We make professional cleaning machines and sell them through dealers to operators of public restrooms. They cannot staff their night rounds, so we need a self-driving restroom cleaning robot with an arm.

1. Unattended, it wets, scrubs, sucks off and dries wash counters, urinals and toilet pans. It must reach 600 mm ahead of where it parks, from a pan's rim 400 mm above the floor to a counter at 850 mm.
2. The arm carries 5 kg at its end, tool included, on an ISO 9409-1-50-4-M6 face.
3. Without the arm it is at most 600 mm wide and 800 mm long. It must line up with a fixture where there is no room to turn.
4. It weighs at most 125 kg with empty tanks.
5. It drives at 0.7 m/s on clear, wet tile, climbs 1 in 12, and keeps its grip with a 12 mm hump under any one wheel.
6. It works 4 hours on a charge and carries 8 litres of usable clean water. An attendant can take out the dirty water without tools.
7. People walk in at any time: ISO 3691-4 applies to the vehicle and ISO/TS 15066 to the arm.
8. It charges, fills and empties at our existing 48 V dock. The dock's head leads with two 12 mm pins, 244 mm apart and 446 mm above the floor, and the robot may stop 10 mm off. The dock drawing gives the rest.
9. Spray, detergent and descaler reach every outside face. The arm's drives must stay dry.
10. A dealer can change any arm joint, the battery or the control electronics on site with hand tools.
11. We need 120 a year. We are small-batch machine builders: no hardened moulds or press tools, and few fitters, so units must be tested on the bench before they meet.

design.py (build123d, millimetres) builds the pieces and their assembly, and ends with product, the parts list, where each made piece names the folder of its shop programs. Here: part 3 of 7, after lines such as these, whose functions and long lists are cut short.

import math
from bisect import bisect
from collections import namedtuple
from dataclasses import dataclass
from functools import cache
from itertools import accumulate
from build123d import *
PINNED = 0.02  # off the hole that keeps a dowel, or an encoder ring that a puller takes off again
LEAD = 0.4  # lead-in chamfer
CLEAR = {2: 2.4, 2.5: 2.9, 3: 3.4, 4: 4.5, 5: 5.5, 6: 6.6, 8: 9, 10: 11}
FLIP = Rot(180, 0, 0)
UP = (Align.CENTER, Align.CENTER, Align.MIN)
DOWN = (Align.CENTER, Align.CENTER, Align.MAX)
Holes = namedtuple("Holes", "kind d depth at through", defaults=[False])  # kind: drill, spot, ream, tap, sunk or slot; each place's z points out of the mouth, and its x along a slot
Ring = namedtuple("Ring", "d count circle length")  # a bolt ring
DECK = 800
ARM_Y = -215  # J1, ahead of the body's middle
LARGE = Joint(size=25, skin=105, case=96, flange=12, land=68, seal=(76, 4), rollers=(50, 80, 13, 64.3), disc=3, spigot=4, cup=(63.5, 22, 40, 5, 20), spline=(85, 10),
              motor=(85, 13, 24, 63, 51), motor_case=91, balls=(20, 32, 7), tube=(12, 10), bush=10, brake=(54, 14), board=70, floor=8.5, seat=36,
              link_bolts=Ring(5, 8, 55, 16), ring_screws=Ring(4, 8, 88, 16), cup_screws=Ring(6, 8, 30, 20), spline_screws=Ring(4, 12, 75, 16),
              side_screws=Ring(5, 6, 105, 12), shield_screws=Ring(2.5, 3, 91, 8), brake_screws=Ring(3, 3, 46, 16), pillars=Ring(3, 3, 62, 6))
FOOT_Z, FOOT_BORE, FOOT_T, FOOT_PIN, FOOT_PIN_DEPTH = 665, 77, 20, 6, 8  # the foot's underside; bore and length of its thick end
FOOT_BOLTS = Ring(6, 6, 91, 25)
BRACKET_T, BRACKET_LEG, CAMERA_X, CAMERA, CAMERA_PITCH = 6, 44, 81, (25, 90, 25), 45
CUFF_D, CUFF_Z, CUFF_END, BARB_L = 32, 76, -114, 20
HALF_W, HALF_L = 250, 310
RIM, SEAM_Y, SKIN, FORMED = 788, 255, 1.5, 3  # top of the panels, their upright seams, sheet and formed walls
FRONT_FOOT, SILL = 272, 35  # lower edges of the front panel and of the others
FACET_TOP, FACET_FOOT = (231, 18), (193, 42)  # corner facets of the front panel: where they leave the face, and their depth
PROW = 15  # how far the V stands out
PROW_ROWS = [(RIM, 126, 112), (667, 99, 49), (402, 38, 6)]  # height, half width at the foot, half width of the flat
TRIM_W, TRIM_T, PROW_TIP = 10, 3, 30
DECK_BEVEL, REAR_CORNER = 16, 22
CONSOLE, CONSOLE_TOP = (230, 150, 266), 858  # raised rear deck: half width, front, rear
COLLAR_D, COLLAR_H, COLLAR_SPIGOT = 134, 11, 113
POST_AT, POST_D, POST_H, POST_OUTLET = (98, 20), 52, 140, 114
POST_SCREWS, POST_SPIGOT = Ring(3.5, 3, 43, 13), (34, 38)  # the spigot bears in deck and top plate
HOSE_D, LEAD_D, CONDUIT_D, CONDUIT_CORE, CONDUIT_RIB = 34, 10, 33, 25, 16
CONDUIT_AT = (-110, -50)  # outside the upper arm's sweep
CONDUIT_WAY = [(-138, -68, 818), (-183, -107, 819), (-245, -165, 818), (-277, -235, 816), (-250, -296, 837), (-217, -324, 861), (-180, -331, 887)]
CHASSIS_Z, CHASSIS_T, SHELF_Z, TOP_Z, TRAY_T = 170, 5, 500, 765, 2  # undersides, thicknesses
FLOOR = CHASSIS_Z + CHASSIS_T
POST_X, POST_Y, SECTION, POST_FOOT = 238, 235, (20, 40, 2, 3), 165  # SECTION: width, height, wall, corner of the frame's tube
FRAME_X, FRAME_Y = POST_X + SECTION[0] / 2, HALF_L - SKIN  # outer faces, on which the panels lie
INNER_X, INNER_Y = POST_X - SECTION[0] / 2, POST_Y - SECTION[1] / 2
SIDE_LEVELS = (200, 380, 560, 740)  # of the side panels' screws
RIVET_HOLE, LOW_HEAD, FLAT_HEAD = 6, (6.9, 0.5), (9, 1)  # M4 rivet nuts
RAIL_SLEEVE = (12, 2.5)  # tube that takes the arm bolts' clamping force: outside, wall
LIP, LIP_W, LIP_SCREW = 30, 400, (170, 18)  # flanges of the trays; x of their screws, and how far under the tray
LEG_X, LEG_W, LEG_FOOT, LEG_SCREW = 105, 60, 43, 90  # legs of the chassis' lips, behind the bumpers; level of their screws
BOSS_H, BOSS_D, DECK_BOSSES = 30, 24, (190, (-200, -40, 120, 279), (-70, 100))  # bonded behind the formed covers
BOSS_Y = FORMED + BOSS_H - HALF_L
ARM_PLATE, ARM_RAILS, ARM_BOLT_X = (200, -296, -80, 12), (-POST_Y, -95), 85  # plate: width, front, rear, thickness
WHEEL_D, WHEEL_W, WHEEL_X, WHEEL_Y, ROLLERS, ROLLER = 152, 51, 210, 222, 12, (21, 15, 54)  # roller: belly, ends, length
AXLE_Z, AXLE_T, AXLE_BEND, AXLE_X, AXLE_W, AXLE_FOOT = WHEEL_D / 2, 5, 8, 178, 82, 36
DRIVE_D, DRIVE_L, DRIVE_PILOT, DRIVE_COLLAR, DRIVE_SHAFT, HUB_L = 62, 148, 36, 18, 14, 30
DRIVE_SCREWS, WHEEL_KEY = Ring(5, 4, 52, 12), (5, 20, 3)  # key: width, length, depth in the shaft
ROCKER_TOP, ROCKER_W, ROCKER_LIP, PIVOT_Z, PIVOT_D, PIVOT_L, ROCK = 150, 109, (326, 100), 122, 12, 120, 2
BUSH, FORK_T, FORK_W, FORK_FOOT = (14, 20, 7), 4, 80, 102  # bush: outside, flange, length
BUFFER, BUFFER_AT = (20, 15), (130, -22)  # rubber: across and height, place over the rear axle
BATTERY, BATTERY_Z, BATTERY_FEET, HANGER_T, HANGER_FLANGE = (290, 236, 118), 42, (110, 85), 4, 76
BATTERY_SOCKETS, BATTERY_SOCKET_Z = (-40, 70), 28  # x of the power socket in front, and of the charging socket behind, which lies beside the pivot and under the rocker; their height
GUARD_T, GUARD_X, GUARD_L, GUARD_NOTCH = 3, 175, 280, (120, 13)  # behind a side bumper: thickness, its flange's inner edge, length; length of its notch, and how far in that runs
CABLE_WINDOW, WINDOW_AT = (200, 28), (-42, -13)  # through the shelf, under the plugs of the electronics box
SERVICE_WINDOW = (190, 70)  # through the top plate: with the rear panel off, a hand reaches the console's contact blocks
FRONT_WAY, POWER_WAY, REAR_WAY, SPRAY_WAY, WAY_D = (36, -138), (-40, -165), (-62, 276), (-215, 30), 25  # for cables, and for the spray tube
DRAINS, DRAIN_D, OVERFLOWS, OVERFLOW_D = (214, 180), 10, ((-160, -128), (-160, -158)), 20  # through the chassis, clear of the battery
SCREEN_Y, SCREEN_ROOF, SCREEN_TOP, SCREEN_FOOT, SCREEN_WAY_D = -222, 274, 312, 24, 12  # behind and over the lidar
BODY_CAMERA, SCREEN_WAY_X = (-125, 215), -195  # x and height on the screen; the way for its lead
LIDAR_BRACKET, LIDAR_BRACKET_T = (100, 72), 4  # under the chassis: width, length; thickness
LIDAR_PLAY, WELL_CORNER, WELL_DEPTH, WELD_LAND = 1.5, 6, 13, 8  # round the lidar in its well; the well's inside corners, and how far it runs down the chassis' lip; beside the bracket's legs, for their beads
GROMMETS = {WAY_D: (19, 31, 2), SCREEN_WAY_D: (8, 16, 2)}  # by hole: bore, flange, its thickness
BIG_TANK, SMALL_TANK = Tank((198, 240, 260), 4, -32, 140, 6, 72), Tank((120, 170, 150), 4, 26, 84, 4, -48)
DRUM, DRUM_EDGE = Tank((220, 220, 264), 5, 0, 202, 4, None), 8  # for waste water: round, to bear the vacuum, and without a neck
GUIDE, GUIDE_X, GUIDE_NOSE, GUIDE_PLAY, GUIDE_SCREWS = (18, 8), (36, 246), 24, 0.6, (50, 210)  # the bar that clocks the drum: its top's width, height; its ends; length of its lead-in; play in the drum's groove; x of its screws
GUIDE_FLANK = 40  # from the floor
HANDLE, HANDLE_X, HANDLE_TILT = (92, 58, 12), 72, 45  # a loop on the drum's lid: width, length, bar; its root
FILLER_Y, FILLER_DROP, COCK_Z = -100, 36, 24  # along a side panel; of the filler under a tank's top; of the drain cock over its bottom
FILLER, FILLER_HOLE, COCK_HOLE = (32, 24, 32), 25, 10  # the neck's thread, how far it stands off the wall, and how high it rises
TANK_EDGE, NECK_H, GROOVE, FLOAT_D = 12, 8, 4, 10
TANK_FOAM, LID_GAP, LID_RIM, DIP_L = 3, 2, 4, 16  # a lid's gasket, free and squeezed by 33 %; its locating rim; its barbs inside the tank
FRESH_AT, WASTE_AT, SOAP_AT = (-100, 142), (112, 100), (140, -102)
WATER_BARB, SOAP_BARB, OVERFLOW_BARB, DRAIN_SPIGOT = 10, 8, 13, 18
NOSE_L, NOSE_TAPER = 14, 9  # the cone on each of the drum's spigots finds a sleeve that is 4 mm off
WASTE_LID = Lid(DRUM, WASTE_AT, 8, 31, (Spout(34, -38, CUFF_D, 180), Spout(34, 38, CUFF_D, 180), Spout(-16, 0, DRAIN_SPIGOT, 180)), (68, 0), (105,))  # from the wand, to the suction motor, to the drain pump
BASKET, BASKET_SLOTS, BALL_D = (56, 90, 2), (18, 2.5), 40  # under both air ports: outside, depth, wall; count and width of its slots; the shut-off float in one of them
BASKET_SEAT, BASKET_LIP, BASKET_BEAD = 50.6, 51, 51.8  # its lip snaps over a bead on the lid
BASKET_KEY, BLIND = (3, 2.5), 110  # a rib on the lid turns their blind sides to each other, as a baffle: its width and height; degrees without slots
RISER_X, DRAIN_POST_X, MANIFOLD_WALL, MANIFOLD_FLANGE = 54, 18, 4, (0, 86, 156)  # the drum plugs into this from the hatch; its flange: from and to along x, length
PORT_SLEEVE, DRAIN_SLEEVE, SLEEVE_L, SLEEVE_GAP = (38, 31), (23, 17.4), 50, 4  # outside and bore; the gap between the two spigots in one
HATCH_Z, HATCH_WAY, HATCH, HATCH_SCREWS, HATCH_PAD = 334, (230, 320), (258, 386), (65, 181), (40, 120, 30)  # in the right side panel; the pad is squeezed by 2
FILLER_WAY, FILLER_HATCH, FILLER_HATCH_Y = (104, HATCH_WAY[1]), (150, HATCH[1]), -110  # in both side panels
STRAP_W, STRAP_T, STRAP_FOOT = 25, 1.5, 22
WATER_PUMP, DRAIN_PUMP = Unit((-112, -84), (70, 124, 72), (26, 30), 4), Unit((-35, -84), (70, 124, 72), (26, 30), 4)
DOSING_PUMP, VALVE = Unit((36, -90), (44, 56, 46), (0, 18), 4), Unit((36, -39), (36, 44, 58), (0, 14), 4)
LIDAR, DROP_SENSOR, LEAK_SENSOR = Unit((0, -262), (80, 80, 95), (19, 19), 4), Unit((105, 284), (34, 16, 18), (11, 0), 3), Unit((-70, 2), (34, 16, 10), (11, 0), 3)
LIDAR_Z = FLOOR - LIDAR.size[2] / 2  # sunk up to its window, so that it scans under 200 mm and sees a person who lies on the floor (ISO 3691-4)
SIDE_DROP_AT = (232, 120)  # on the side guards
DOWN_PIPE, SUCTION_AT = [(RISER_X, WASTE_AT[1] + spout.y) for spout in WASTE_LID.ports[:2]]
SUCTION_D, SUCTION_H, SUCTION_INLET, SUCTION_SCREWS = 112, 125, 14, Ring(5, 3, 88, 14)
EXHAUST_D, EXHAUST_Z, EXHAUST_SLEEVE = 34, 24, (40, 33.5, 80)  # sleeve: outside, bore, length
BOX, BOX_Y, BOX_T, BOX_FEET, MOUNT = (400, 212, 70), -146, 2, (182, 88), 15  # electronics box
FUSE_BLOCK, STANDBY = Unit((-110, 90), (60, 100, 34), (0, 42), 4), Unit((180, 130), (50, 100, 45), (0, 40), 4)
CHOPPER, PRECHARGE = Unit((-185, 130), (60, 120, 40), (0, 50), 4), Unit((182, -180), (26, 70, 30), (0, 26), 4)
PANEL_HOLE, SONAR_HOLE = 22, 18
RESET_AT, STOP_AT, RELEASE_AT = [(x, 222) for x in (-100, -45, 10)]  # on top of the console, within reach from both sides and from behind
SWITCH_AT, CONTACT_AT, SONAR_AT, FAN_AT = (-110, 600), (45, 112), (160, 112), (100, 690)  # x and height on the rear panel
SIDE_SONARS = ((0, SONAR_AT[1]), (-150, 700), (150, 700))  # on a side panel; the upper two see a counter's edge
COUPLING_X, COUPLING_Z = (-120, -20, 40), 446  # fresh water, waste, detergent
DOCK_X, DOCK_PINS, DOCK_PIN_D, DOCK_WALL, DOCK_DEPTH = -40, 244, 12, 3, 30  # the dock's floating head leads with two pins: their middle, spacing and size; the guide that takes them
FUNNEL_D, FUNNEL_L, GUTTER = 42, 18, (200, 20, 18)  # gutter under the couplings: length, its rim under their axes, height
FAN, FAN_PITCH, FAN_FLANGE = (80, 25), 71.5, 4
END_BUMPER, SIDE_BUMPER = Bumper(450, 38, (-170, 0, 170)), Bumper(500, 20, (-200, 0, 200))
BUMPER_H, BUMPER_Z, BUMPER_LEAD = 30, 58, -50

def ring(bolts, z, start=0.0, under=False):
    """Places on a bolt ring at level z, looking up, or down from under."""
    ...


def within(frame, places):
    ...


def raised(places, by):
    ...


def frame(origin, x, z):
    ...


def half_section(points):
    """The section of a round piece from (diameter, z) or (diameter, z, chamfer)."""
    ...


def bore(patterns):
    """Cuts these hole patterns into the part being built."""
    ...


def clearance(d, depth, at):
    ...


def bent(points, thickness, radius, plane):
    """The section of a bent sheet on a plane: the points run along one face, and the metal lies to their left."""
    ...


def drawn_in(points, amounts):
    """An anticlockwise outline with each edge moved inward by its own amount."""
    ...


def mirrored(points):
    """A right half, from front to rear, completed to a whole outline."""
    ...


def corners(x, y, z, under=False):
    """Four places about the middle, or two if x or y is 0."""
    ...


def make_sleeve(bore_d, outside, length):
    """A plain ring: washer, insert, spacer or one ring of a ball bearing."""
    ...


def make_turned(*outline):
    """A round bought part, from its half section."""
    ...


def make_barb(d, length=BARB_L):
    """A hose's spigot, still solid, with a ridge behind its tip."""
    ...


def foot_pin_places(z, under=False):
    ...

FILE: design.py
def deck_section(z, inset):
    nose, (_, foot, flat), height = -HALF_L - PROW - TRIM_T, PROW_ROWS[0], DECK - RIM
    outline = mirrored([(flat, nose), (foot, -HALF_L), (FACET_TOP[0], -HALF_L), (HALF_W, FACET_TOP[1] - HALF_L), (HALF_W, HALF_L - REAR_CORNER), (HALF_W - REAR_CORNER, HALF_L)])
    half = [2, 2, 9, DECK_BEVEL, DECK_BEVEL]  # how far each edge's bevel runs in
    bevels = [*half, DECK_BEVEL, *half[::-1], 12]
    with BuildSketch(Plane.XY.offset(z)) as section:
        Polygon(*drawn_in(outline, [bevel * (z - RIM) / height + inset * math.hypot(bevel, height) / height for bevel in bevels]), align=None)
    return section.sketch


def console_section(z, inset):
    half, front, rear = CONSOLE
    rise = z - DECK
    half, front, rear = half - 0.07 * rise - inset, front + 0.55 * rise + 1.14 * inset, rear - 0.07 * rise - inset
    with BuildSketch(Plane.XY.offset(z)) as section:
        with Locations((0, (front + rear) / 2)):
            RectangleRounded(2 * half, rear - front, 12 - inset)
    return section.sketch


def deck_shape(inset=0, past=0):
    with BuildPart() as shape:
        loft([deck_section(z, inset) for z in (RIM + 0.5 - past, DECK - inset)], ruled=True)
        fillet(shape.edges().group_by(Axis.Z)[-1], 4.5 - inset)
        loft([console_section(z, inset) for z in (DECK - 8, CONSOLE_TOP - inset)], ruled=True)
        fillet(shape.edges().group_by(Axis.Z)[-1], 7 - inset)
    return shape.part


DECK_OPENINGS = [((0, ARM_Y), COLLAR_SPIGOT + 0.3), (POST_AT, POST_SPIGOT[0] + 0.6), (CONDUIT_AT, CONDUIT_CORE + 0.6)]


def on_console(at):
    return Pos(*at, CONSOLE_TOP)


def post_screw_places():
    return within(Pos(*POST_AT, 0), ring(POST_SCREWS, DECK - FORMED, 90, under=True))


def deck_holes():
    return [Holes("drill", 4, FORMED, within(Pos(*POST_AT, 0), ring(POST_SCREWS, DECK, 90)), True)]


def console_holes():
    return [Holes("drill", PANEL_HOLE + 0.4, FORMED, [on_console(at) for at in (RESET_AT, STOP_AT, RELEASE_AT)], True)]


def make_deck():
    with BuildPart() as deck:
        add(deck_shape())
        add(deck_shape(FORMED, 2), mode=Mode.SUBTRACT)
        bore([*[Holes("drill", d, FORMED, [Pos(*at, DECK)], True) for at, d in DECK_OPENINGS], *deck_holes(), *console_holes()])
    return deck.part


def collar_outline():
    inside = LARGE.skin + 3
    return [(inside, COLLAR_H, 0.5), (inside + 6, COLLAR_H), (inside + 11, COLLAR_H - 2.5), (inside + 13, 5), (COLLAR_D - 5, 4), (COLLAR_D, 1.5), (COLLAR_D, 0), (COLLAR_SPIGOT, 0), (COLLAR_SPIGOT, -2 * FORMED, LEAD), (inside, -2 * FORMED, LEAD)]


def make_collar():
    with BuildPart() as collar:
        revolve(half_section(collar_outline()), Axis.Z)
    return collar.part


def make_collar_seal():
    """Foam, squeezed by 35 % against J1's front ring"""
    return make_sleeve(LARGE.skin - 1.6, LARGE.skin + 3, 7)


def make_hose_post():
    """Takes the suction hose down through the deck; both ends fit 32 mm cuffs."""
    outlet, (spigot, reach) = Pos(0, 0, POST_OUTLET) * Rot(90, 0, 0), POST_SPIGOT
    with BuildPart() as post:
        Cylinder(POST_D / 2, POST_H, align=UP)
        add(make_turned((0, 0), (spigot, 0), (spigot, -reach, 0.8), (0, -reach)))
        with Locations(Pos(0, 0, -reach) * FLIP):
            add(make_barb(CUFF_D))
        with Locations(outlet):
            add(make_barb(CUFF_D, POST_D / 2 + BARB_L))
        revolve(half_section([(0, -reach - BARB_L), (CUFF_D - 6, -reach - BARB_L), (CUFF_D - 6, 14), (POST_D - 6, 24), (POST_D - 6, POST_H), (0, POST_H)]), Axis.Z, mode=Mode.SUBTRACT)
        with Locations(outlet):
            Cylinder(CUFF_D / 2 - 3, POST_D / 2 + BARB_L, align=UP, mode=Mode.SUBTRACT)
        bore([Holes("spot", 2.8, 12, ring(POST_SCREWS, 0, 90, under=True))])
    return post.part


def post_cap_outline():
    return [(0, 8), (POST_D - 5, 8), (POST_D, 6), (POST_D, 0), (POST_D - 6.2, 0), (POST_D - 6.2, -6, 0.8), (0, -6)]


def make_post_cap():
    with BuildPart() as cap:
        revolve(half_section(post_cap_outline()), Axis.Z)
    return cap.part


def make_conduit():
    """Corrugated conduit, with its elbow gland, that leads the tool's lead and water tube from the deck to the upper arm."""
    knee, start, inside = Vector(*CONDUIT_AT, CONDUIT_WAY[0][2]), Vector(CONDUIT_WAY[0]), CONDUIT_CORE / 2 - 3
    with BuildLine():
        way = Spline(*CONDUIT_WAY, tangents=[start - knee, Vector(CONDUIT_WAY[-1]) - Vector(CONDUIT_WAY[-2])])
    ribs, arm = round(way.length / CONDUIT_RIB), Plane(knee, z_dir=start - knee).location
    with BuildPart() as conduit:
        with BuildSketch(Plane(way @ 0, z_dir=way % 0)):
            Circle(CONDUIT_CORE / 2)
            Circle(inside, mode=Mode.SUBTRACT)
        sweep(path=way)
        with Locations(*[Plane(way @ ((k + 0.5) / ribs), z_dir=way % ((k + 0.5) / ribs)).location for k in range(ribs)]):
            add(make_sleeve(CONDUIT_CORE - 2, CONDUIT_D, CONDUIT_RIB / 2).moved(Pos(0, 0, -CONDUIT_RIB / 4)))
        with Locations(Pos(*CONDUIT_AT, DECK)):
            add(make_turned((0, -12), (CONDUIT_CORE, -12), (CONDUIT_CORE, 0), (CONDUIT_D + 1, 0), (CONDUIT_D + 1, 35, 7), (0, 35)))
        with Locations(arm):
            Cylinder(CONDUIT_CORE / 2 + 2, (start - knee).length + 2, align=UP)
            Cylinder(inside + 0.5, (start - knee).length + 2, align=UP, mode=Mode.SUBTRACT)
        with Locations(knee + (0, 0, 12)):
            Cylinder(inside + 1, 50, align=DOWN, mode=Mode.SUBTRACT)
    return conduit.part


CONDUIT_MOUTH = Plane(CONDUIT_WAY[-1], z_dir=Vector(CONDUIT_WAY[-1]) - Vector(CONDUIT_WAY[-2])).location


def make_conduit_seal():
    """Shuts the conduit's mouth round the tool's lead."""
    grip, plug = LEAD_D - 0.8, CONDUIT_CORE - 4.2
    return make_turned((grip, -6), (plug, -6, 1.5), (plug, 0), (CONDUIT_CORE, 0), (CONDUIT_CORE, 2), (LEAD_D + 3, 5), (grip, 5))


def end_section():
    """Plan of the rear panel and of the front skirt."""
    half = [(HALF_W, SEAM_Y), (HALF_W, HALF_L - REAR_CORNER), (HALF_W - REAR_CORNER, HALF_L)]
    return bent(mirrored(half), SKIN, 2, Plane.XY.offset(SILL))


def on_rear(x, z):
    return Pos(x, HALF_L, z) * Rot(-90, 0, 0)


def pair(at):
    return [on_rear(side * at[0], at[1]) for side in (-1, 1)]


def lip_places(level):
    """On the rear panel, before the lip of the tray whose underside is at this level."""
    return pair((LIP_SCREW[0], level - LIP_SCREW[1]))


def chassis_lip_places():
    return lip_places(CHASSIS_Z) + pair((LEG_X, LEG_SCREW))


def coupling_places():
    return [on_rear(x, COUPLING_Z) for x in COUPLING_X]


def dock_screw_places():
    """They take the dock's push into the shelf's lip."""
    return [on_rear(x, SHELF_Z - LIP_SCREW[1]) for x in COUPLING_X[::2]]


def make_dock_guide():
    """Its funnels catch the dock's pins 15 mm off; its gutter leads the couplings' drips out beside the charging contacts."""
    (length, drop, height), back, outside = GUTTER, Plane.XZ.offset(-HALF_L), FUNNEL_D + 2 * DOCK_WALL
    rim, left, right = COUPLING_Z - drop, DOCK_X - length / 2 + DOCK_WALL, DOCK_X + length / 2 - DOCK_WALL
    funnels = [on_rear(DOCK_X + side * DOCK_PINS / 2, COUPLING_Z) for side in (-1, 1)]
    with BuildPart() as guide:
        with BuildSketch(back):
            with Locations((DOCK_X, rim - height)):
                RectangleRounded(length, SHELF_Z - 8 - rim + height, 8, align=(Align.CENTER, Align.MIN))
            with Locations((DOCK_X, COUPLING_Z)):
                SlotCenterToCenter(DOCK_PINS, outside)
        extrude(amount=-DOCK_WALL)
        with Locations((DOCK_X, HALF_L, rim)):
            Box(length, DOCK_DEPTH, height, align=(Align.CENTER, Align.MIN, Align.MAX))
        with BuildSketch(back.offset(-DOCK_WALL)):
            Polygon((left, rim), (left, rim - height + DOCK_WALL), (right, rim - height / 2), (right, rim), align=None)
        extrude(amount=2 * DOCK_WALL - DOCK_DEPTH, mode=Mode.SUBTRACT)
        with Locations((left + DRAIN_D, HALF_L + DOCK_DEPTH / 2, rim - height)):
            Cylinder(DRAIN_D / 2 + 2, 6, align=DOWN)  # drip nose
            Cylinder(DRAIN_D / 2, height, mode=Mode.SUBTRACT)
        with Locations(*funnels):
            add(make_turned((DOCK_PIN_D + 0.4, 0), (outside - 16, 0), (outside, DOCK_DEPTH), (FUNNEL_D, DOCK_DEPTH), (DOCK_PIN_D + 0.4, DOCK_DEPTH - FUNNEL_L)))
        bore([Holes("drill", PANEL_HOLE + 0.4, DOCK_WALL, raised(coupling_places(), DOCK_WALL), True), clearance(4, DOCK_WALL, raised(dock_screw_places(), DOCK_WALL))])
    return guide.part


def fan_screw_places():
    return within(on_rear(*FAN_AT), corners(FAN_PITCH / 2, FAN_PITCH / 2, 0))


def exhaust_place():
    return on_rear(SUCTION_AT[0], SHELF_Z + TRAY_T + EXHAUST_Z)


def bumper_places():
    return [on_rear(x, BUMPER_Z) for x in END_BUMPER.screws]


def end_holes():
    """Of both the rear panel and the skirt."""
    return [clearance(4, SKIN, chassis_lip_places() + bumper_places()), Holes("drill", SONAR_HOLE + 0.4, SKIN, pair(SONAR_AT), True), Holes("drill", 8, SKIN, [on_rear(BUMPER_LEAD, BUMPER_Z)], True)]


def make_rear_panel():
    with BuildPart() as panel:
        extrude(end_section(), RIM - SILL, (0, 0, 1))
        bore([*end_holes(), clearance(4, SKIN, lip_places(SHELF_Z) + lip_places(TOP_Z) + dock_screw_places() + fan_screw_places()), Holes("drill", EXHAUST_D - 2, SKIN, [exhaust_place()], True),
              Holes("drill", PANEL_HOLE + 0.4, SKIN, [on_rear(*SWITCH_AT), *pair(CONTACT_AT), *coupling_places()], True)])
        with BuildSketch(Plane.XZ.offset(-HALF_L)):
            with Locations(FAN_AT):
                with GridLocations(1, 10, 1, 6):
                    SlotOverall(60, 7)  # the fan's guard
        extrude(amount=SKIN, mode=Mode.SUBTRACT)
    return panel.part


def make_skirt():
    with BuildPart() as skirt:
        extrude(end_section(), FLOOR - SILL, (0, 0, 1))
        bore(end_holes())
    return skirt.part


HATCH_AT = Pos(WASTE_AT[1], HATCH_Z, SKIN)  # on the right side panel
FILLER_HATCH_AT = Pos(FILLER_HATCH_Y, HATCH_Z, SKIN)


def on_side(spots):
    return [Pos(*spot, SKIN) for spot in spots]


def side_bumper_places():
    return on_side((y, BUMPER_Z) for y in SIDE_BUMPER.screws)


def hatch_screw_places(z):
    return corners(*HATCH_SCREWS, z)


def make_side_panel(hatch=False):
    """Lies flat: x along the body, y upward."""
    with BuildPart() as panel:
        with BuildSketch():
            with Locations((0, (RIM + SILL) / 2)):
                RectangleRounded(2 * SEAM_Y - 1, RIM - SILL, 1.5)
            with Locations((FILLER_HATCH_Y, HATCH_Z)):
                RectangleRounded(*FILLER_WAY, 5, mode=Mode.SUBTRACT)
            if hatch:
                with Locations((WASTE_AT[1], HATCH_Z)):
                    RectangleRounded(*HATCH_WAY, 5, mode=Mode.SUBTRACT)
        extrude(amount=SKIN)
        bore([clearance(4, SKIN, on_side((side * POST_Y, z) for side in (-1, 1) for z in SIDE_LEVELS) + side_bumper_places()),
              Holes("drill", SONAR_HOLE + 0.4, SKIN, on_side(SIDE_SONARS), True), Holes("drill", 8, SKIN, on_side([(BUMPER_LEAD, BUMPER_Z)]), True),
              *[Holes("drill", CLINCH_HOLE, SKIN, within(at, hatch_screw_places(0)), True) for at in [FILLER_HATCH_AT] + [HATCH_AT] * hatch]])
    return panel.part

def make_hatch(size=HATCH):
    """Comes off without tools; behind it is the waste drum, or a tank's filler and drain cock."""
    with BuildPart() as hatch:
        with BuildSketch():
            RectangleRounded(*size, 10)
        extrude(amount=SKIN)
        bore([clearance(4, SKIN, hatch_screw_places(SKIN))])
    return hatch.part


def make_hatch_pad():
    """Keeps the drum against its two buffers."""
    with BuildPart() as pad:
        Box(*HATCH_PAD, align=DOWN)
    return pad.part


# ---------------------------------------------------------------- frame
def feet(unit, z):
    """A unit's screw places on the underside of the plate that carries it."""
    return within(Pos(*unit.at, 0), corners(*unit.feet, z, under=True))


def drop_sensor_places():
    """Under the chassis, outside both axles."""
    return corners(*DROP_SENSOR.at, CHASSIS_Z, under=True)


def drop_screw_places(sensors, thickness):
    return [sensor * place for sensor in sensors for place in corners(*DROP_SENSOR.feet, -thickness, under=True)]


def tray(level, thickness, front, wing):
    """A floor of the frame, with a lip bent down at each end; its wings reach to y = wing on each side."""
    fore, rear, shoulder = front + 2 * thickness + 1, FRAME_Y - 2 * thickness - 1, LIP_W / 2 + 8
    with BuildPart() as floor:
        with BuildSketch(Plane.XY.offset(level)):
            Polygon(*mirrored([(shoulder, fore), (INNER_X, fore + 12), (INNER_X, -wing), (FRAME_X - 0.5, -wing), (FRAME_X - 0.5, wing), (INNER_X, wing), (INNER_X, rear - 20), (shoulder, rear)]), align=None)
        extrude(amount=thickness)
        inside = [(front + thickness, level - LIP), (front + thickness, level), (FRAME_Y - thickness, level), (FRAME_Y - thickness, level - LIP)]
        extrude(bent(inside, thickness, thickness, Plane.YZ), LIP_W / 2, both=True)
    return floor.part


def openings(d, thickness, top, spots):
    return Holes("drill", d, thickness, [Pos(*spot, top) for spot in spots], True)


def rear_lip_holes(level):
    return Holes("drill", CLINCH_HOLE, TRAY_T, raised(lip_places(level), -SKIN), True)


def front_boss_places(level):
    """Where the front panel's bosses meet a lip that ends at this level; they look to the rear."""
    return [Pos(side * LIP_SCREW[0], BOSS_Y, level - LIP_SCREW[1]) * Rot(-90, 0, 0) for side in (-1, 1)]


def deck_boss_places():
    x, sides, middle = DECK_BOSSES
    return [Pos(*spot, DECK - FORMED - BOSS_H) * FLIP for spot in [*[(side * x, y) for y in sides for side in (-1, 1)], *[(0, y) for y in middle]]]


def hanger_screw_places(z):
    return corners(BATTERY[0] / 2 + HANGER_FLANGE - 9, BATTERY_FEET[1], z, under=True)


def screen_screw_places(z):
    return within(Pos(0, SCREEN_Y + SCREEN_FOOT - 9, 0), corners(150, 0, z))


def over_rear_axle(at):
    return within(Pos(0, WHEEL_Y + at[1], 0), corners(at[0], 0, CHASSIS_Z, under=True))


def drum_stop_places():
    return [Pos(*WASTE_AT, FLOOR) * Rot(0, 0, side * 135) * Pos((DRUM.size[0] + BUFFER[0]) / 2, 0, 0) for side in (-1, 1)]


def guide_screw_places(z):
    return [Pos(x, WASTE_AT[1], z) for x in GUIDE_SCREWS]


def chassis_holes():
    """The threads, which are drilled after bending."""
    strapped = [at * place for at, tank in STRAPS for place in strap_screw_places(tank, 0)]
    return [Holes("tap", 4, CHASSIS_T, strapped + screen_screw_places(FLOOR) + guide_screw_places(FLOOR), True), Holes("tap", 5, CHASSIS_T, hanger_screw_places(CHASSIS_Z), True),
            Holes("tap", 6, CHASSIS_T, over_rear_axle(BUFFER_AT) + drum_stop_places(), True),
            Holes("tap", 4, CHASSIS_T, [Rot(0, 0, turn) * place for turn in (0, 180) for place in raised(chassis_lip_places(), -SKIN)], True),
            *[clearance(unit.d, CHASSIS_T, feet(unit, CHASSIS_Z)) for unit in (WATER_PUMP, DRAIN_PUMP, DOSING_PUMP, VALVE, LEAK_SENSOR)],
            clearance(DROP_SENSOR.d, CHASSIS_T, drop_screw_places(drop_sensor_places(), CHASSIS_T))]


def lidar_well(width):
    """The outline of a notch round the lidar, which runs out ahead through the chassis' bend."""
    rear = LIDAR.at[1] + LIDAR.size[1] / 2 + LIDAR_PLAY
    with BuildSketch() as well:
        with Locations((LIDAR.at[0], -HALF_L)):
            RectangleRounded(width, 2 * (rear + HALF_L), WELL_CORNER)
    return well.sketch


def make_chassis(drilled=True):
    """The floor of the wet bay, closed over the battery."""
    with BuildPart() as chassis:
        add(tray(CHASSIS_Z, CHASSIS_T, -FRAME_Y, INNER_Y))
        with Locations(*corners(LEG_X, FRAME_Y - CHASSIS_T / 2, LEG_FOOT)):
            Box(LEG_W, CHASSIS_T, CHASSIS_Z - LIP - LEG_FOOT, align=UP)
        with BuildSketch(Plane.XY.offset(FLOOR)):
            add(lidar_well(LIDAR.size[0] + 2 * LIDAR_PLAY))
        extrude(amount=-WELL_DEPTH, mode=Mode.SUBTRACT)
        bore([openings(WAY_D, CHASSIS_T, FLOOR, (FRONT_WAY, POWER_WAY, REAR_WAY)), openings(OVERFLOW_D, CHASSIS_T, FLOOR, OVERFLOWS),
              Holes("drill", DRAIN_D, CHASSIS_T, corners(*DRAINS, FLOOR), True), *chassis_holes() * drilled])
    return chassis.part


GUARD_Z = CHASSIS_Z - HANGER_T  # top of the side guards, which share the hanger's screws
HANGER_WASHER = (5.3, 10, 1)  # keeps the tips of those screws under the floor that the drum slides on


def side_drop_places():
    return [Pos(SIDE_DROP_AT[0], side * SIDE_DROP_AT[1], GUARD_Z - GUARD_T) * Rot(0, 0, 90) * FLIP for side in (-1, 1)]


def make_side_guard():
    """Takes a knock on the side bumper into the chassis, between the wheels."""
    with BuildPart() as guard:
        extrude(bent([(FRAME_X + 0.5, LEG_FOOT), (FRAME_X + 0.5, GUARD_Z), (GUARD_X, GUARD_Z)], GUARD_T, GUARD_T, Plane.XZ), GUARD_L / 2, both=True)
        with BuildSketch(Plane.XY.offset(GUARD_Z)):
            with Locations((FRAME_X + 0.5, 0)):
                RectangleRounded(2 * GUARD_NOTCH[1], GUARD_NOTCH[0], 4)
        extrude(amount=LEG_FOOT - GUARD_Z, mode=Mode.SUBTRACT)
        bore([clearance(5, GUARD_T, hanger_screw_places(GUARD_Z - GUARD_T)[2:]), clearance(DROP_SENSOR.d, GUARD_T, drop_screw_places(side_drop_places(), GUARD_T))])
    return guard.part


def mount_places(z, under=False):
    return within(Pos(0, BOX_Y, 0), corners(*BOX_FEET, z, under))


def suction_screw_places(z):
    return within(Pos(*SUCTION_AT, 0), ring(SUCTION_SCREWS, z, 60, under=True))


def arm_bolt_spots():
    return [(side * ARM_BOLT_X, y) for y in ARM_RAILS for side in (-1, 1)]


def make_shelf():
    top = SHELF_Z + TRAY_T
    with BuildPart() as shelf:
        add(tray(SHELF_Z, TRAY_T, BOSS_Y, INNER_Y))
        with BuildSketch(Plane.XY.offset(SHELF_Z)):
            with Locations(WINDOW_AT):
                SlotOverall(*CABLE_WINDOW)
        extrude(amount=TRAY_T, mode=Mode.SUBTRACT)
        bore([openings(HOSE_D + 8, TRAY_T, top, (SUCTION_AT, DOWN_PIPE)), openings(WAY_D, TRAY_T, top, (REAR_WAY, SPRAY_WAY)),
              openings(16, TRAY_T, top, arm_bolt_spots()), Holes("drill", 16, TRAY_T, within(Pos(0, ARM_Y, 0), ring(FOOT_BOLTS, top)), True),  # for the driver
              clearance(4, TRAY_T, mount_places(SHELF_Z, under=True) + feet(FUSE_BLOCK, SHELF_Z) + feet(STANDBY, SHELF_Z) + feet(CHOPPER, SHELF_Z)),
              clearance(SUCTION_SCREWS.d, TRAY_T, suction_screw_places(SHELF_Z)), Holes("drill", CLINCH_HOLE, TRAY_T, raised(dock_screw_places(), -SKIN), True),
              clearance(5, TRAY_T, raised(front_boss_places(SHELF_Z), TRAY_T)), rear_lip_holes(SHELF_Z)])
    return shelf.part


def make_top_plate():
    top = TOP_Z + TRAY_T
    with BuildPart() as plate:
        add(tray(TOP_Z, TRAY_T, BOSS_Y, POST_Y + SECTION[1] / 2 - 1))
        with BuildSketch(Plane.XY.offset(top)):
            with Locations((0, ARM_Y - 50)):
                SlotCenterToCenter(100, LARGE.skin + 10, rotation=90)  # the arm's foot goes down through it
            with Locations(STOP_AT):
                SlotOverall(*SERVICE_WINDOW)
        extrude(amount=-LIP - TRAY_T, mode=Mode.SUBTRACT)
        bore([openings(POST_SPIGOT[0] + 0.6, TRAY_T, top, [POST_AT]), openings(WAY_D, TRAY_T, top, [CONDUIT_AT]),
              clearance(5, TRAY_T, raised(deck_boss_places() + front_boss_places(TOP_Z), TRAY_T)), rear_lip_holes(TOP_Z)])
    return plate.part


def frame_tube(length, holes):
    """Along z, about the origin."""
    width, height, wall, corner = SECTION
    with BuildPart() as tube:
        with BuildSketch():
            RectangleRounded(width, height, corner)
            RectangleRounded(width - 2 * wall, height - 2 * wall, corner - wall, mode=Mode.SUBTRACT)
        extrude(amount=length / 2, both=True)
        bore(holes)
    return tube.part


POST_L, POST_MIDDLE = TOP_Z - POST_FOOT, (TOP_Z + POST_FOOT) / 2


def post_holes():
    return [Holes("drill", RIVET_HOLE, SECTION[2], [Pos(SECTION[0] / 2, 0, z - POST_MIDDLE) * Rot(0, 90, 0) for z in SIDE_LEVELS], True)]


def side_rail_holes():
    return [Holes("drill", 5, SECTION[2], [Pos(0, -SECTION[1] / 2, 0) * Rot(90, 0, 0)], True)]  # vent


def cross_rail_holes():
    return [Holes("drill", RAIL_SLEEVE[0] + 0.2, SECTION[1], [Pos(0, -SECTION[1] / 2, side * ARM_BOLT_X) * Rot(90, 0, 0) for side in (-1, 1)], True)]


def make_post():
    return frame_tube(POST_L, post_holes())


def make_side_rail():
    return frame_tube(2 * INNER_Y, side_rail_holes())


def make_cross_rail():
    return frame_tube(2 * INNER_X, cross_rail_holes())


def make_rail_sleeve():
    outside, wall = RAIL_SLEEVE
    return make_sleeve(outside - 2 * wall, outside, SECTION[1])


def arm_plate_holes():
    thickness = ARM_PLATE[3]
    return [clearance(FOOT_BOLTS.d, thickness, ring(FOOT_BOLTS, 0)), Holes("ream", FOOT_PIN - PINNED, 9, foot_pin_places(0)),
            Holes("tap", 6, thickness, [Pos(x, y - ARM_Y, 0) for x, y in arm_bolt_spots()], True)]


ARM_PLATE_WAY, ARM_PLATE_CORNER = 70, 10


def make_arm_plate(drilled=True):
    """Its top lies on z = 0, about J1."""
    width, front, rear, thickness = ARM_PLATE
    with BuildPart() as plate:
        with BuildSketch():
            with Locations((0, (front + rear) / 2 - ARM_Y)):
                RectangleRounded(width, rear - front, ARM_PLATE_CORNER)
            Circle(ARM_PLATE_WAY / 2, mode=Mode.SUBTRACT)
        extrude(amount=-thickness)
        bore(arm_plate_holes() * drilled)
    return plate.part


SCREEN_WAY = Pos(SCREEN_WAY_X, SCREEN_Y, FLOOR + 18) * Rot(90, 0, 0)
BODY_CAMERA_AT = frame((BODY_CAMERA[0], SCREEN_Y, BODY_CAMERA[1]), (0, 0, 1), (0, -1, 0))


def body_camera_screw_places():
    return within(BODY_CAMERA_AT, corners(0, CAMERA_PITCH / 2, -SKIN, under=True))


def make_grommet(hole, panel):
    """In a sheet whose top lies on z = 0; its tapered bead snaps through from above."""
    inside, outside, lip = GROMMETS[hole]
    return make_turned((inside, lip, 0.4), (outside, lip, 0.8), (outside, 0), (hole, 0), (hole, -panel), (1.1 * hole, -panel), (hole - 1, -panel - lip), (inside, -panel - lip, 0.4))


def make_edge_trim(length, width, panel):
    """Rubber channel round a slot, in a sheet whose top lies on z = 0."""
    wall, lip = 1.2, 3
    with BuildPart() as trim:
        with BuildSketch(Plane.XY.offset(wall)):
            SlotOverall(length + 2 * lip, width + 2 * lip)
            SlotOverall(length - 2 * wall, width - 2 * wall, mode=Mode.SUBTRACT)
        extrude(amount=-panel - 2 * wall)
        with BuildSketch():
            SlotOverall(length + 3 * lip, width + 3 * lip)
            SlotOverall(length, width, mode=Mode.SUBTRACT)
        extrude(amount=-panel, mode=Mode.SUBTRACT)
    return trim.part


def make_lidar_bracket():
    """A U under the chassis' well, on which the lidar stands; water runs off at both ends."""
    half, foot = LIDAR_BRACKET[0] / 2, LIDAR_Z - LIDAR_BRACKET_T
    with BuildPart() as bracket:
        extrude(bent([(-half, CHASSIS_Z), (-half, foot), (half, foot), (half, CHASSIS_Z)], LIDAR_BRACKET_T, LIDAR_BRACKET_T, Plane.XZ), LIDAR_BRACKET[1] / 2, both=True)
        bore([clearance(LIDAR.d, LIDAR_BRACKET_T, corners(*LIDAR.feet, LIDAR_Z))])
    return bracket.part


def make_lidar_screen():
    """Closes the lidar's slot behind and above, and holds the front panel's lower edge."""
    steps = [(BOSS_Y, SCREEN_TOP), (BOSS_Y, SCREEN_ROOF), (SCREEN_Y, SCREEN_ROOF), (SCREEN_Y, FLOOR), (SCREEN_Y + SCREEN_FOOT, FLOOR)]
    with BuildPart() as screen:
        extrude(bent(steps, SKIN, 2, Plane.YZ), INNER_X - 6, both=True)
        bore([clearance(4, SKIN, screen_screw_places(FLOOR + SKIN)), clearance(5, SKIN, raised(front_boss_places(SCREEN_TOP), SKIN)), Holes("drill", SCREEN_WAY_D, SKIN, [SCREEN_WAY], True),
              clearance(3, SKIN, body_camera_screw_places())])
    return screen.part


# ---------------------------------------------------------------- running gear
DRIVE_X = AXLE_X - AXLE_T
HUB_SEAT = WHEEL_X - WHEEL_W / 2 - DRIVE_X  # from the gear motor's face
WHEELS = {"front left": (-1, -1), "front right": (1, -1), "rear left": (-1, 1), "rear right": (1, 1)}


def drive_place(x, y):
    """A gear motor's face, looking outward."""
    return frame((x * DRIVE_X, y * WHEEL_Y, AXLE_Z), (0, 0, 1), (x, 0, 0))


def axle_beam(top):
    """A U that holds a gear motor in each leg; their shafts go up through the slots."""
    with BuildPart() as beam:
        extrude(bent([(AXLE_X, AXLE_FOOT), (AXLE_X, top), (-AXLE_X, top), (-AXLE_X, AXLE_FOOT)], AXLE_T, AXLE_BEND, Plane.XZ), AXLE_W / 2, both=True)
        with BuildSketch(Plane.YZ):
            with Locations((0, AXLE_Z)):
                Circle(DRIVE_PILOT / 2 + 0.15)
                Rectangle(DRIVE_COLLAR + 2, AXLE_Z, align=(Align.CENTER, Align.MAX))
                with PolarLocations(DRIVE_SCREWS.circle / 2, DRIVE_SCREWS.count, 45):
                    Circle(CLEAR[DRIVE_SCREWS.d] / 2)
        extrude(amount=AXLE_X, both=True, mode=Mode.SUBTRACT)
    return beam.part


def make_front_axle():
    with BuildPart() as axle:
        add(axle_beam(CHASSIS_Z))
        with BuildSketch(Plane.XY.offset(CHASSIS_Z)):
            add(Pos(0, WHEEL_Y) * lidar_well(LIDAR_BRACKET[0] + 2 * WELD_LAND))
        extrude(amount=-AXLE_T, mode=Mode.SUBTRACT)
    return axle.part


def pivot_holes(d, width):
    return [Holes("ream", d, width, [Pos(0, width / 2, PIVOT_Z) * Rot(-90, 0, 0)], True)]


def make_rocker(drilled=True):
    """The rear axle rocks freely, so both its wheels keep their load with 14 mm under one; the front axle holds the body level, up to 120 N m."""
    half, (length, foot) = ROCKER_W / 2, ROCKER_LIP
    with BuildPart() as rocker:
        add(axle_beam(ROCKER_TOP))
        extrude(bent([(half, foot), (half, ROCKER_TOP), (-half, ROCKER_TOP), (-half, foot)], AXLE_T, AXLE_BEND, Plane.YZ), length / 2, both=True)
        bore(pivot_holes(BUSH[0], ROCKER_W) * drilled)
    return rocker.part


def make_fork(drilled=True):
    half = PIVOT_L / 2
    with BuildPart() as fork:
        extrude(bent([(half, FORK_FOOT), (half, CHASSIS_Z), (-half, CHASSIS_Z), (-half, FORK_FOOT)], FORK_T, FORK_T, Plane.YZ), FORK_W / 2, both=True)
        bore(pivot_holes(PIVOT_D, PIVOT_L) * drilled)
    return fork.part


def make_pivot_bush():
    return make_turned((PIVOT_D + 0.06, 1), (BUSH[1], 1), (BUSH[1], 0), (BUSH[0] + 0.06, 0), (BUSH[0] + 0.06, 1 - BUSH[2], 0.3), (PIVOT_D + 0.06, 1 - BUSH[2]))


def make_pivot_bolt():
    with BuildPart() as bolt:
        add(make_turned((0, 9), (18, 9, 0.8), (18, 0), (PIVOT_D - 0.03, 0), (PIVOT_D - 0.03, 0.3 - PIVOT_L, 0.4), (10, 0.3 - PIVOT_L), (10, -PIVOT_L - 16, 1), (0, -PIVOT_L - 16)))
        with BuildSketch(Plane.XY.offset(9)):
            RegularPolygon(3, 6, major_radius=False)
        extrude(amount=-4.5, mode=Mode.SUBTRACT)
    return bolt.part


def make_buffer(d, height):
    return make_turned((0, -4.5), (6, -4.5, 0.5), (6, 0), (d, 0), (d, height, 0.5), (0, height))


def make_wheel_motor():
    with BuildPart() as motor:
        add(make_turned((DRIVE_COLLAR + 0.1, 3), (DRIVE_PILOT, 3, 0.5), (DRIVE_PILOT, 0), (DRIVE_D, 0, 0.5), (DRIVE_D, -52), (DRIVE_D - 5, -52), (DRIVE_D - 5, -112), (DRIVE_D - 2, -112),
                        (DRIVE_D - 2, -DRIVE_L, 4), (0, -DRIVE_L), (0, -20.1), (DRIVE_COLLAR + 0.1, -20.1)))
        bore([Holes("spot", DRIVE_SCREWS.d, 10, ring(DRIVE_SCREWS, 0, 45))])
    return motor.part


KEY_AT = Pos(DRIVE_SHAFT / 2 - WHEEL_KEY[2], 0, HUB_SEAT + HUB_L / 2) * Rot(0, 90, 0)


@cache
def make_wheel_key():
    with BuildPart() as key:
        with BuildSketch():
            SlotOverall(WHEEL_KEY[1], WHEEL_KEY[0])
        extrude(amount=WHEEL_KEY[0])
    return key.part


def make_wheel_shaft():
    end = HUB_SEAT + HUB_L - 0.5
    with BuildPart() as shaft:
        add(make_turned((0, -20), (DRIVE_COLLAR, -20), (DRIVE_COLLAR, HUB_SEAT), (DRIVE_SHAFT, HUB_SEAT), (DRIVE_SHAFT, end, 0.5), (6, end), (6, end - 14), (0, end - 14)))
        add(make_wheel_key().moved(KEY_AT), mode=Mode.SUBTRACT)
    return shaft.part


def roller_places(hand):
    """On a wheel that lies on its hub's seat."""
    return [Rot(0, 0, 360 * k / ROLLERS) * Pos((WHEEL_D - ROLLER[0]) / 2, 0, WHEEL_W / 2) * Rot(45 * hand, 0, 0) for k in range(ROLLERS)]


@cache
def make_roller():
    belly, ends, length = ROLLER
    with BuildPart() as roller:
        with BuildSketch(Plane.XZ):
            with BuildLine():
                ThreePointArc((ends / 2, -length / 2), (belly / 2, 0), (ends / 2, length / 2))
                Polyline((ends / 2, length / 2), (0, length / 2), (0, -length / 2), (ends / 2, -length / 2))
            make_face()
        revolve(axis=Axis.Z)
    return roller.part


@cache
def make_wheel_hub(hand):
    rim, outer = WHEEL_D - 52, WHEEL_W - 3
    with BuildPart() as hub:
        add(make_turned((DRIVE_SHAFT + 0.02, 0, 0.5), (34, 0), (34, 3), (rim, 3), (rim, 6), (48, 6), (48, outer - 3), (rim, outer - 3), (rim, outer), (26, outer), (26, HUB_L), (DRIVE_SHAFT + 0.02, HUB_L)))
        with Locations(*roller_places(hand)):
            with Locations(*[(-9, 0, end * (ROLLER[2] / 2 + 1)) for end in (-1, 1)]):
                Box(28, 11, 2)  # lugs of the rollers' pins
        Box(DRIVE_SHAFT / 2 + WHEEL_KEY[0] - WHEEL_KEY[2] + 0.3, WHEEL_KEY[0] + 0.02, HUB_L, align=(Align.MIN, Align.CENTER, Align.MIN), mode=Mode.SUBTRACT)
    return hub.part


def battery_screw_places():
    return corners(*BATTERY_FEET, BATTERY_Z - HANGER_T, under=True)


def make_battery_hanger():
    inner = BATTERY[0] / 2 + HANGER_T + 1
    half = [(inner, BATTERY_Z), (inner, CHASSIS_Z), (BATTERY[0] / 2 + HANGER_FLANGE, CHASSIS_Z)]
    with BuildPart() as hanger:
        extrude(bent([*half[::-1], *[(-x, z) for x, z in half]], HANGER_T, HANGER_T, Plane.XZ), BATTERY[1] / 2 - 8, both=True)
        bore([clearance(6, HANGER_T, battery_screw_places()), clearance(5, HANGER_T, hanger_screw_places(CHASSIS_Z - HANGER_T))])
    return hanger.part


def battery_socket_places():
    """On the battery's ends, power in front and charging behind; x points up."""
    return [frame((x, end * BATTERY[1] / 2, BATTERY_SOCKET_Z), (0, 0, 1), (0, end, 0)) for x, end in zip(BATTERY_SOCKETS, (-1, 1))]


def make_battery():
    with BuildPart() as battery:
        Box(*BATTERY, align=UP)
        fillet(battery.edges(), 5)
        with Locations(*battery_socket_places()):
            add(make_socket())
        bore([Holes("spot", 6, 9, corners(*BATTERY_FEET, 0, under=True))])
    return battery.part


# ---------------------------------------------------------------- tanks
def tank_shape(tank, inset=0.0):
    """With a groove all round for the strap, which stiffens the walls too."""
    (width, length, height), flank = tank.size, 2 * GROOVE
    edge = STRAP_W / 2 + 1 + inset * math.tan(math.atan(GROOVE / flank) / 2)
    with BuildPart() as shape:
        with Locations((0, 0, height / 2)):
            Box(width - 2 * inset, length - 2 * inset, height - 2 * inset)
        fillet(shape.edges(), TANK_EDGE - inset)
        with Locations((0, tank.strap, height / 2)):
            Box(width, 2 * (edge + flank), height, mode=Mode.SUBTRACT)
        for y, sunk_by in ((-edge - flank, 0), (-edge, GROOVE), (edge, GROOVE), (edge + flank, 0)):
            with BuildSketch(Plane.XZ.offset(-tank.strap - y)):
                with Locations((0, height / 2)):
                    RectangleRounded(width - 2 * (inset + sunk_by), height - 2 * (inset + sunk_by), TANK_EDGE - inset)
        loft(ruled=True)
        with Locations((0, tank.neck, height - inset)):
            Cone(tank.lid / 2 + 5.5 - 0.65 * inset, tank.lid / 2 + 2.5 - 0.65 * inset, NECK_H, align=UP)
        fillet(shape.edges().group_by(Axis.Z)[-1], 6 - inset)
    return shape.part


def guide_section(grown=0.0):
    """Across the drum's guide bar, as (y, z) from its top down to the floor; grown: so far outside it."""
    (top, height), flank = GUIDE, math.radians(GUIDE_FLANK)
    corner = top / 2 + grown * math.tan(flank / 2)
    return (corner, height + grown), (corner + height / math.tan(flank), grown)


def make_drum_guide():
    (start, end), height, (shoulder, foot) = GUIDE_X, GUIDE[1], guide_section()
    with BuildPart() as bar:
        for x, share in ((start, 1), (end - GUIDE_NOSE, 1), (end, 0.4)):
            with BuildSketch(Plane((x, WASTE_AT[1], FLOOR), (0, 1, 0), (1, 0, 0))):
                Polygon(*[(share * y, share * z) for y, z in mirrored([foot, shoulder])], align=None)
        loft(ruled=True)
        bore([Holes("sunk", 4, height, guide_screw_places(FLOOR + height), True)])
    return bar.part


def drum_shape(inset=0.0):
    """A groove across its bottom, in line with the ports, rides on the guide bar."""
    (d, _, height), (shoulder, (foot, _)) = DRUM.size, guide_section(GUIDE_PLAY + inset)
    foot += GUIDE_PLAY / math.tan(math.radians(GUIDE_FLANK))
    with BuildPart() as shape:
        with BuildSketch(Plane.YZ) as side:
            Polygon(*mirrored([shoulder, (foot, inset), (d, inset), (d, height - inset)]), align=None)
            fillet(side.vertices().sort_by_distance((0, shoulder[1], 0))[:2], DRUM_EDGE / 2 + inset)
            fillet([side.vertices().sort_by_distance((y, inset, 0))[0] for y in (-foot, foot)], 1.5 * DRUM_EDGE - inset)
        extrude(amount=d, both=True)
        Cylinder(d / 2 - inset, 3 * height, rotation=(0, 0, 90), mode=Mode.INTERSECT)
        fillet([edge for edge in shape.faces().sort_by(SortBy.AREA)[-1].edges() if edge.geom_type != GeomType.LINE], DRUM_EDGE - inset)
    return shape.part


def tank_top(tank):
    return tank.size[2] + NECK_H * (tank is not DRUM)


def lid_screw_places(tank, z):
    return ring(Ring(4, tank.screws, tank.lid - 12, 16), z, 45 * (tank is DRUM))


def tank_mouth(tank):
    return tank.lid - 32


def on_tank_wall(tank, z):
    """On the wall of a supply tank that faces its hatch; x points up."""
    side, at = (-1, FRESH_AT) if tank is BIG_TANK else (1, SOAP_AT)
    return frame((side * tank.size[0] / 2, side * FILLER_Y - at[1], z), (0, 0, 1), (side, 0, 0))


def filler_place(tank):
    return on_tank_wall(tank, tank.size[2] - FILLER_DROP)


def tank_holes(tank):
    holes = [Holes("drill", RIVET_HOLE, tank.wall, within(Pos(0, tank.neck, 0), lid_screw_places(tank, tank_top(tank))), True)]
    if tank is not DRUM:
        holes += [Holes("drill", FILLER_HOLE, tank.wall, [filler_place(tank)], True), Holes("drill", COCK_HOLE, tank.wall, [on_tank_wall(tank, COCK_Z)], True)]
    return holes


FILLER_MOUTH = Pos(FILLER[2], 0, FILLER[1]) * Rot(0, 90, 0)


def make_filler_neck():
    """An elbow whose mouth stands above the full level."""
    d, stand_off, rise = FILLER
    with BuildPart() as neck:
        add(make_turned((0, -4), (FILLER_HOLE - 0.2, -4, 0.6), (FILLER_HOLE - 0.2, 0), (d + 6, 0), (d + 6, 3), (d - 4, 3), (d - 4, stand_off), (0, stand_off)))
        with Locations(FILLER_MOUTH):
            Cylinder(d / 2, rise + d / 2, align=DOWN)
            Cylinder(d / 2 - 3, rise + FILLER_HOLE / 2 - 2, align=DOWN, mode=Mode.SUBTRACT)
        with Locations((0, 0, stand_off)):
            Cylinder(FILLER_HOLE / 2 - 2.5, stand_off + 4, align=DOWN, mode=Mode.SUBTRACT)
    return neck.part


def make_filler_cap():
    d = FILLER[0]
    return make_turned((0, 0), (d, 0), (d, -10), (d + 6, -10), (d + 6, 3, 1), (0, 3))


def make_drain_cock():
    with BuildPart() as cock:
        add(make_turned((6.5, -4), (COCK_HOLE - 0.2, -4, 0.4), (COCK_HOLE - 0.2, 0), (20, 0), (20, 3), (16, 3), (16, 26), (WATER_BARB, 26), (WATER_BARB, 42, 0.6), (6.5, 42), (6.5, 20), (0, 20), (0, 10), (6.5, 10)))
        with Locations(Pos(0, 0, 15) * Rot(0, 90, 0)):
            Cylinder(4, 13, align=UP)
            with Locations((0, 0, 13)):
                Box(9, 30, 7, align=UP)  # its tap
    return cock.part


@cache
def make_tank(tank):
    outside, inside = [drum_shape(inset) if tank is DRUM else tank_shape(tank, inset) for inset in (0, tank.wall)]
    with BuildPart() as vessel:
        add(outside)
        add(inside, mode=Mode.SUBTRACT)
        bore([openings(tank_mouth(tank), tank.wall, tank_top(tank), [(0, tank.neck)]), *tank_holes(tank)])
    return vessel.part


def make_tank_gasket(tank):
    """It lies inside the lid's screws, whose nuts are closed."""
    return make_sleeve(tank_mouth(tank), tank_mouth(tank) + 10, TANK_FOAM)


def lid_place(lid):
    return Pos(lid.at[0], lid.at[1] + lid.tank.neck, FLOOR + tank_top(lid.tank) + LID_GAP)


def spout_place(lid, spout):
    """The root of a lid's outer barb, looking along it."""
    return Pos(spout.x, spout.y, lid.elbow) * Rot(0, 0, spout.heading) * Rot(0, 90, 0)


def spout_length(spout):
    return spout.d / 2 + 2 + BARB_L + NOSE_L * (spout in WASTE_LID.ports)


def make_spigot(d, length):
    """Plain, and still solid, with a cone for a nose."""
    return make_turned((0, 0), (d, 0), (d, length - NOSE_L), (d - NOSE_TAPER, length), (0, length))


def drum_handle():
    """Leans toward the hatch."""
    width, length, bar = HANDLE
    plane = Plane(Pos(HANDLE_X, 0, 0) * Rot(0, -HANDLE_TILT, 0))
    with BuildPart() as loop:
        with BuildLine(plane) as way:
            FilletPolyline((0, -width / 2), (length, -width / 2), (length, width / 2), (0, width / 2), radius=1.5 * bar)
        with BuildSketch(Plane(way.line @ 0, z_dir=way.line % 0)):
            Circle(bar / 2)
        sweep(path=way.line)
        split(bisect_by=Plane.XY.offset(WASTE_LID.thickness - 1), keep=Keep.TOP)
    return loop.part


def make_tank_lid(lid):
    """Each port is an elbow with a barb at both ends: for its hose, and for a dip tube. On the drum they are plain, and slide into the manifold's sleeves."""
    plugged, seat = lid is WASTE_LID, BASKET_SEAT
    with BuildPart() as plate:
        Cylinder(lid.tank.lid / 2, lid.thickness, align=UP)
        with Locations(FLIP):
            add(make_sleeve(tank_mouth(lid.tank) - 5, tank_mouth(lid.tank) - 1, LID_RIM))
        with Locations(*lid_screw_places(lid.tank, 0)):
            Cylinder(FLAT_HEAD[0] / 2, LID_GAP - FLAT_HEAD[1], align=DOWN)  # pips, which land on the nuts
        if plugged:
            add(drum_handle())
            with Locations((lid.ports[0].x, 0, 0)):
                Box(BASKET_KEY[0], 2 * lid.ports[1].y - seat + 2, BASKET_KEY[1], align=DOWN)
            with Locations(*[spout[:2] for spout in lid.ports[:2]]):  # the baskets snap on here
                add(make_turned((seat - 4, 0), (seat, 0), (seat, -3), (BASKET_BEAD, -3.8), (BASKET_BEAD, -5), (seat - 1, -8), (seat - 4, -8)))
        for spout in lid.ports:
            d, length, top = spout.d, spout_length(spout), lid.elbow + spout.d / 2 - 1
            with Locations(spout_place(lid, spout)):
                add(make_spigot(d, length) if plugged else make_barb(d, length))
            with Locations((spout.x, spout.y, 0)):
                add(make_barb(d, DIP_L).moved(FLIP))
                Cylinder(d / 2 + 2, top + 2.5, align=UP)
            with Locations((spout.x, spout.y, top)):
                Cylinder(d / 2 - 1.5, top + DIP_L, align=DOWN, mode=Mode.SUBTRACT)
            with Locations(spout_place(lid, spout)):
                if plugged:
                    add(make_spigot(d - 3.4, length), mode=Mode.SUBTRACT)
                else:
                    Cylinder(d / 2 - 1.7, length, align=UP, mode=Mode.SUBTRACT)
        bore([clearance(4, lid.thickness + LID_GAP, lid_screw_places(lid.tank, lid.thickness)), openings(FLOAT_D + 0.5, lid.thickness, lid.thickness, [lid.float])])
    return plate.part


def make_basket():
    """Under the inlet it catches hair and paper; under the outlet it is the cage of the ball, which floats up and shuts that port."""
    (d, depth, wall), (count, width) = BASKET, BASKET_SLOTS
    inside = d - 2 * wall
    with BuildPart() as basket:
        add(make_turned((0, -depth), (d, -depth, 1), (d, 0), (BASKET_LIP, 0, 0.3), (BASKET_LIP, -3), (inside, -3.8), (inside, wall - depth), (0, wall - depth)))
        with Locations((0, 0, -depth)):
            with PolarLocations(d / 2, count, BLIND / 2, 360 - BLIND, endpoint=True):
                Box(4 * wall + 6, width, depth - 14, align=UP, mode=Mode.SUBTRACT)
        with Locations((d / 2, 0, 0)):
            Box(4 * wall, BASKET_KEY[0] + 0.6, BASKET_KEY[1] + 0.4, align=DOWN, mode=Mode.SUBTRACT)
    return basket.part


def make_filter_sock():
    """Open-cell foam, drawn over the ball's cage; it keeps spray and foam out of the suction motor."""
    inside, depth = BASKET[0] - 1.5, BASKET[1]
    return make_turned((inside, -3), (BASKET[0] + 6, -3), (BASKET[0] + 6, -depth - 3, 2), (0, -depth - 3), (0, -depth), (inside, -depth))


def make_ball():
    with BuildPart() as ball:
        Sphere(BALL_D / 2)
    return ball.part


def make_float_switch(levels):
    floats = [point for z in levels for point in ((8, z - 10), (22, z - 10, 2), (22, z + 10, 2), (8, z + 10))]
    end = levels[-1] + 18
    return make_turned((0, -16), (FLOAT_D, -16, 0.5), (FLOAT_D, 0), (18, 0), (18, 4), (8, 4), *floats, (8, end - 2), (14, end - 2), (14, end), (0, end))


def sleeve_place(spout):
    """Between the two spigots in the rubber sleeve that a port of the drum slides into."""
    return lid_place(WASTE_LID) * spout_place(WASTE_LID, spout) * Pos(0, 0, spout_length(spout) + SLEEVE_GAP / 2)


def make_port_sleeve(outside, inside):
    return make_sleeve(inside, outside, SLEEVE_L)


PORT_Z, DRAIN_POST = lid_place(WASTE_LID).position.Z + WASTE_LID.elbow, (DRAIN_POST_X, WASTE_AT[1] + WASTE_LID.ports[2].y)
DRAIN_OUTLET, DRAIN_OUTLET_L = Pos(*DRAIN_POST, PORT_Z) * Rot(90, 0, 0), DRAIN_SPIGOT / 2 + 2 + BARB_L
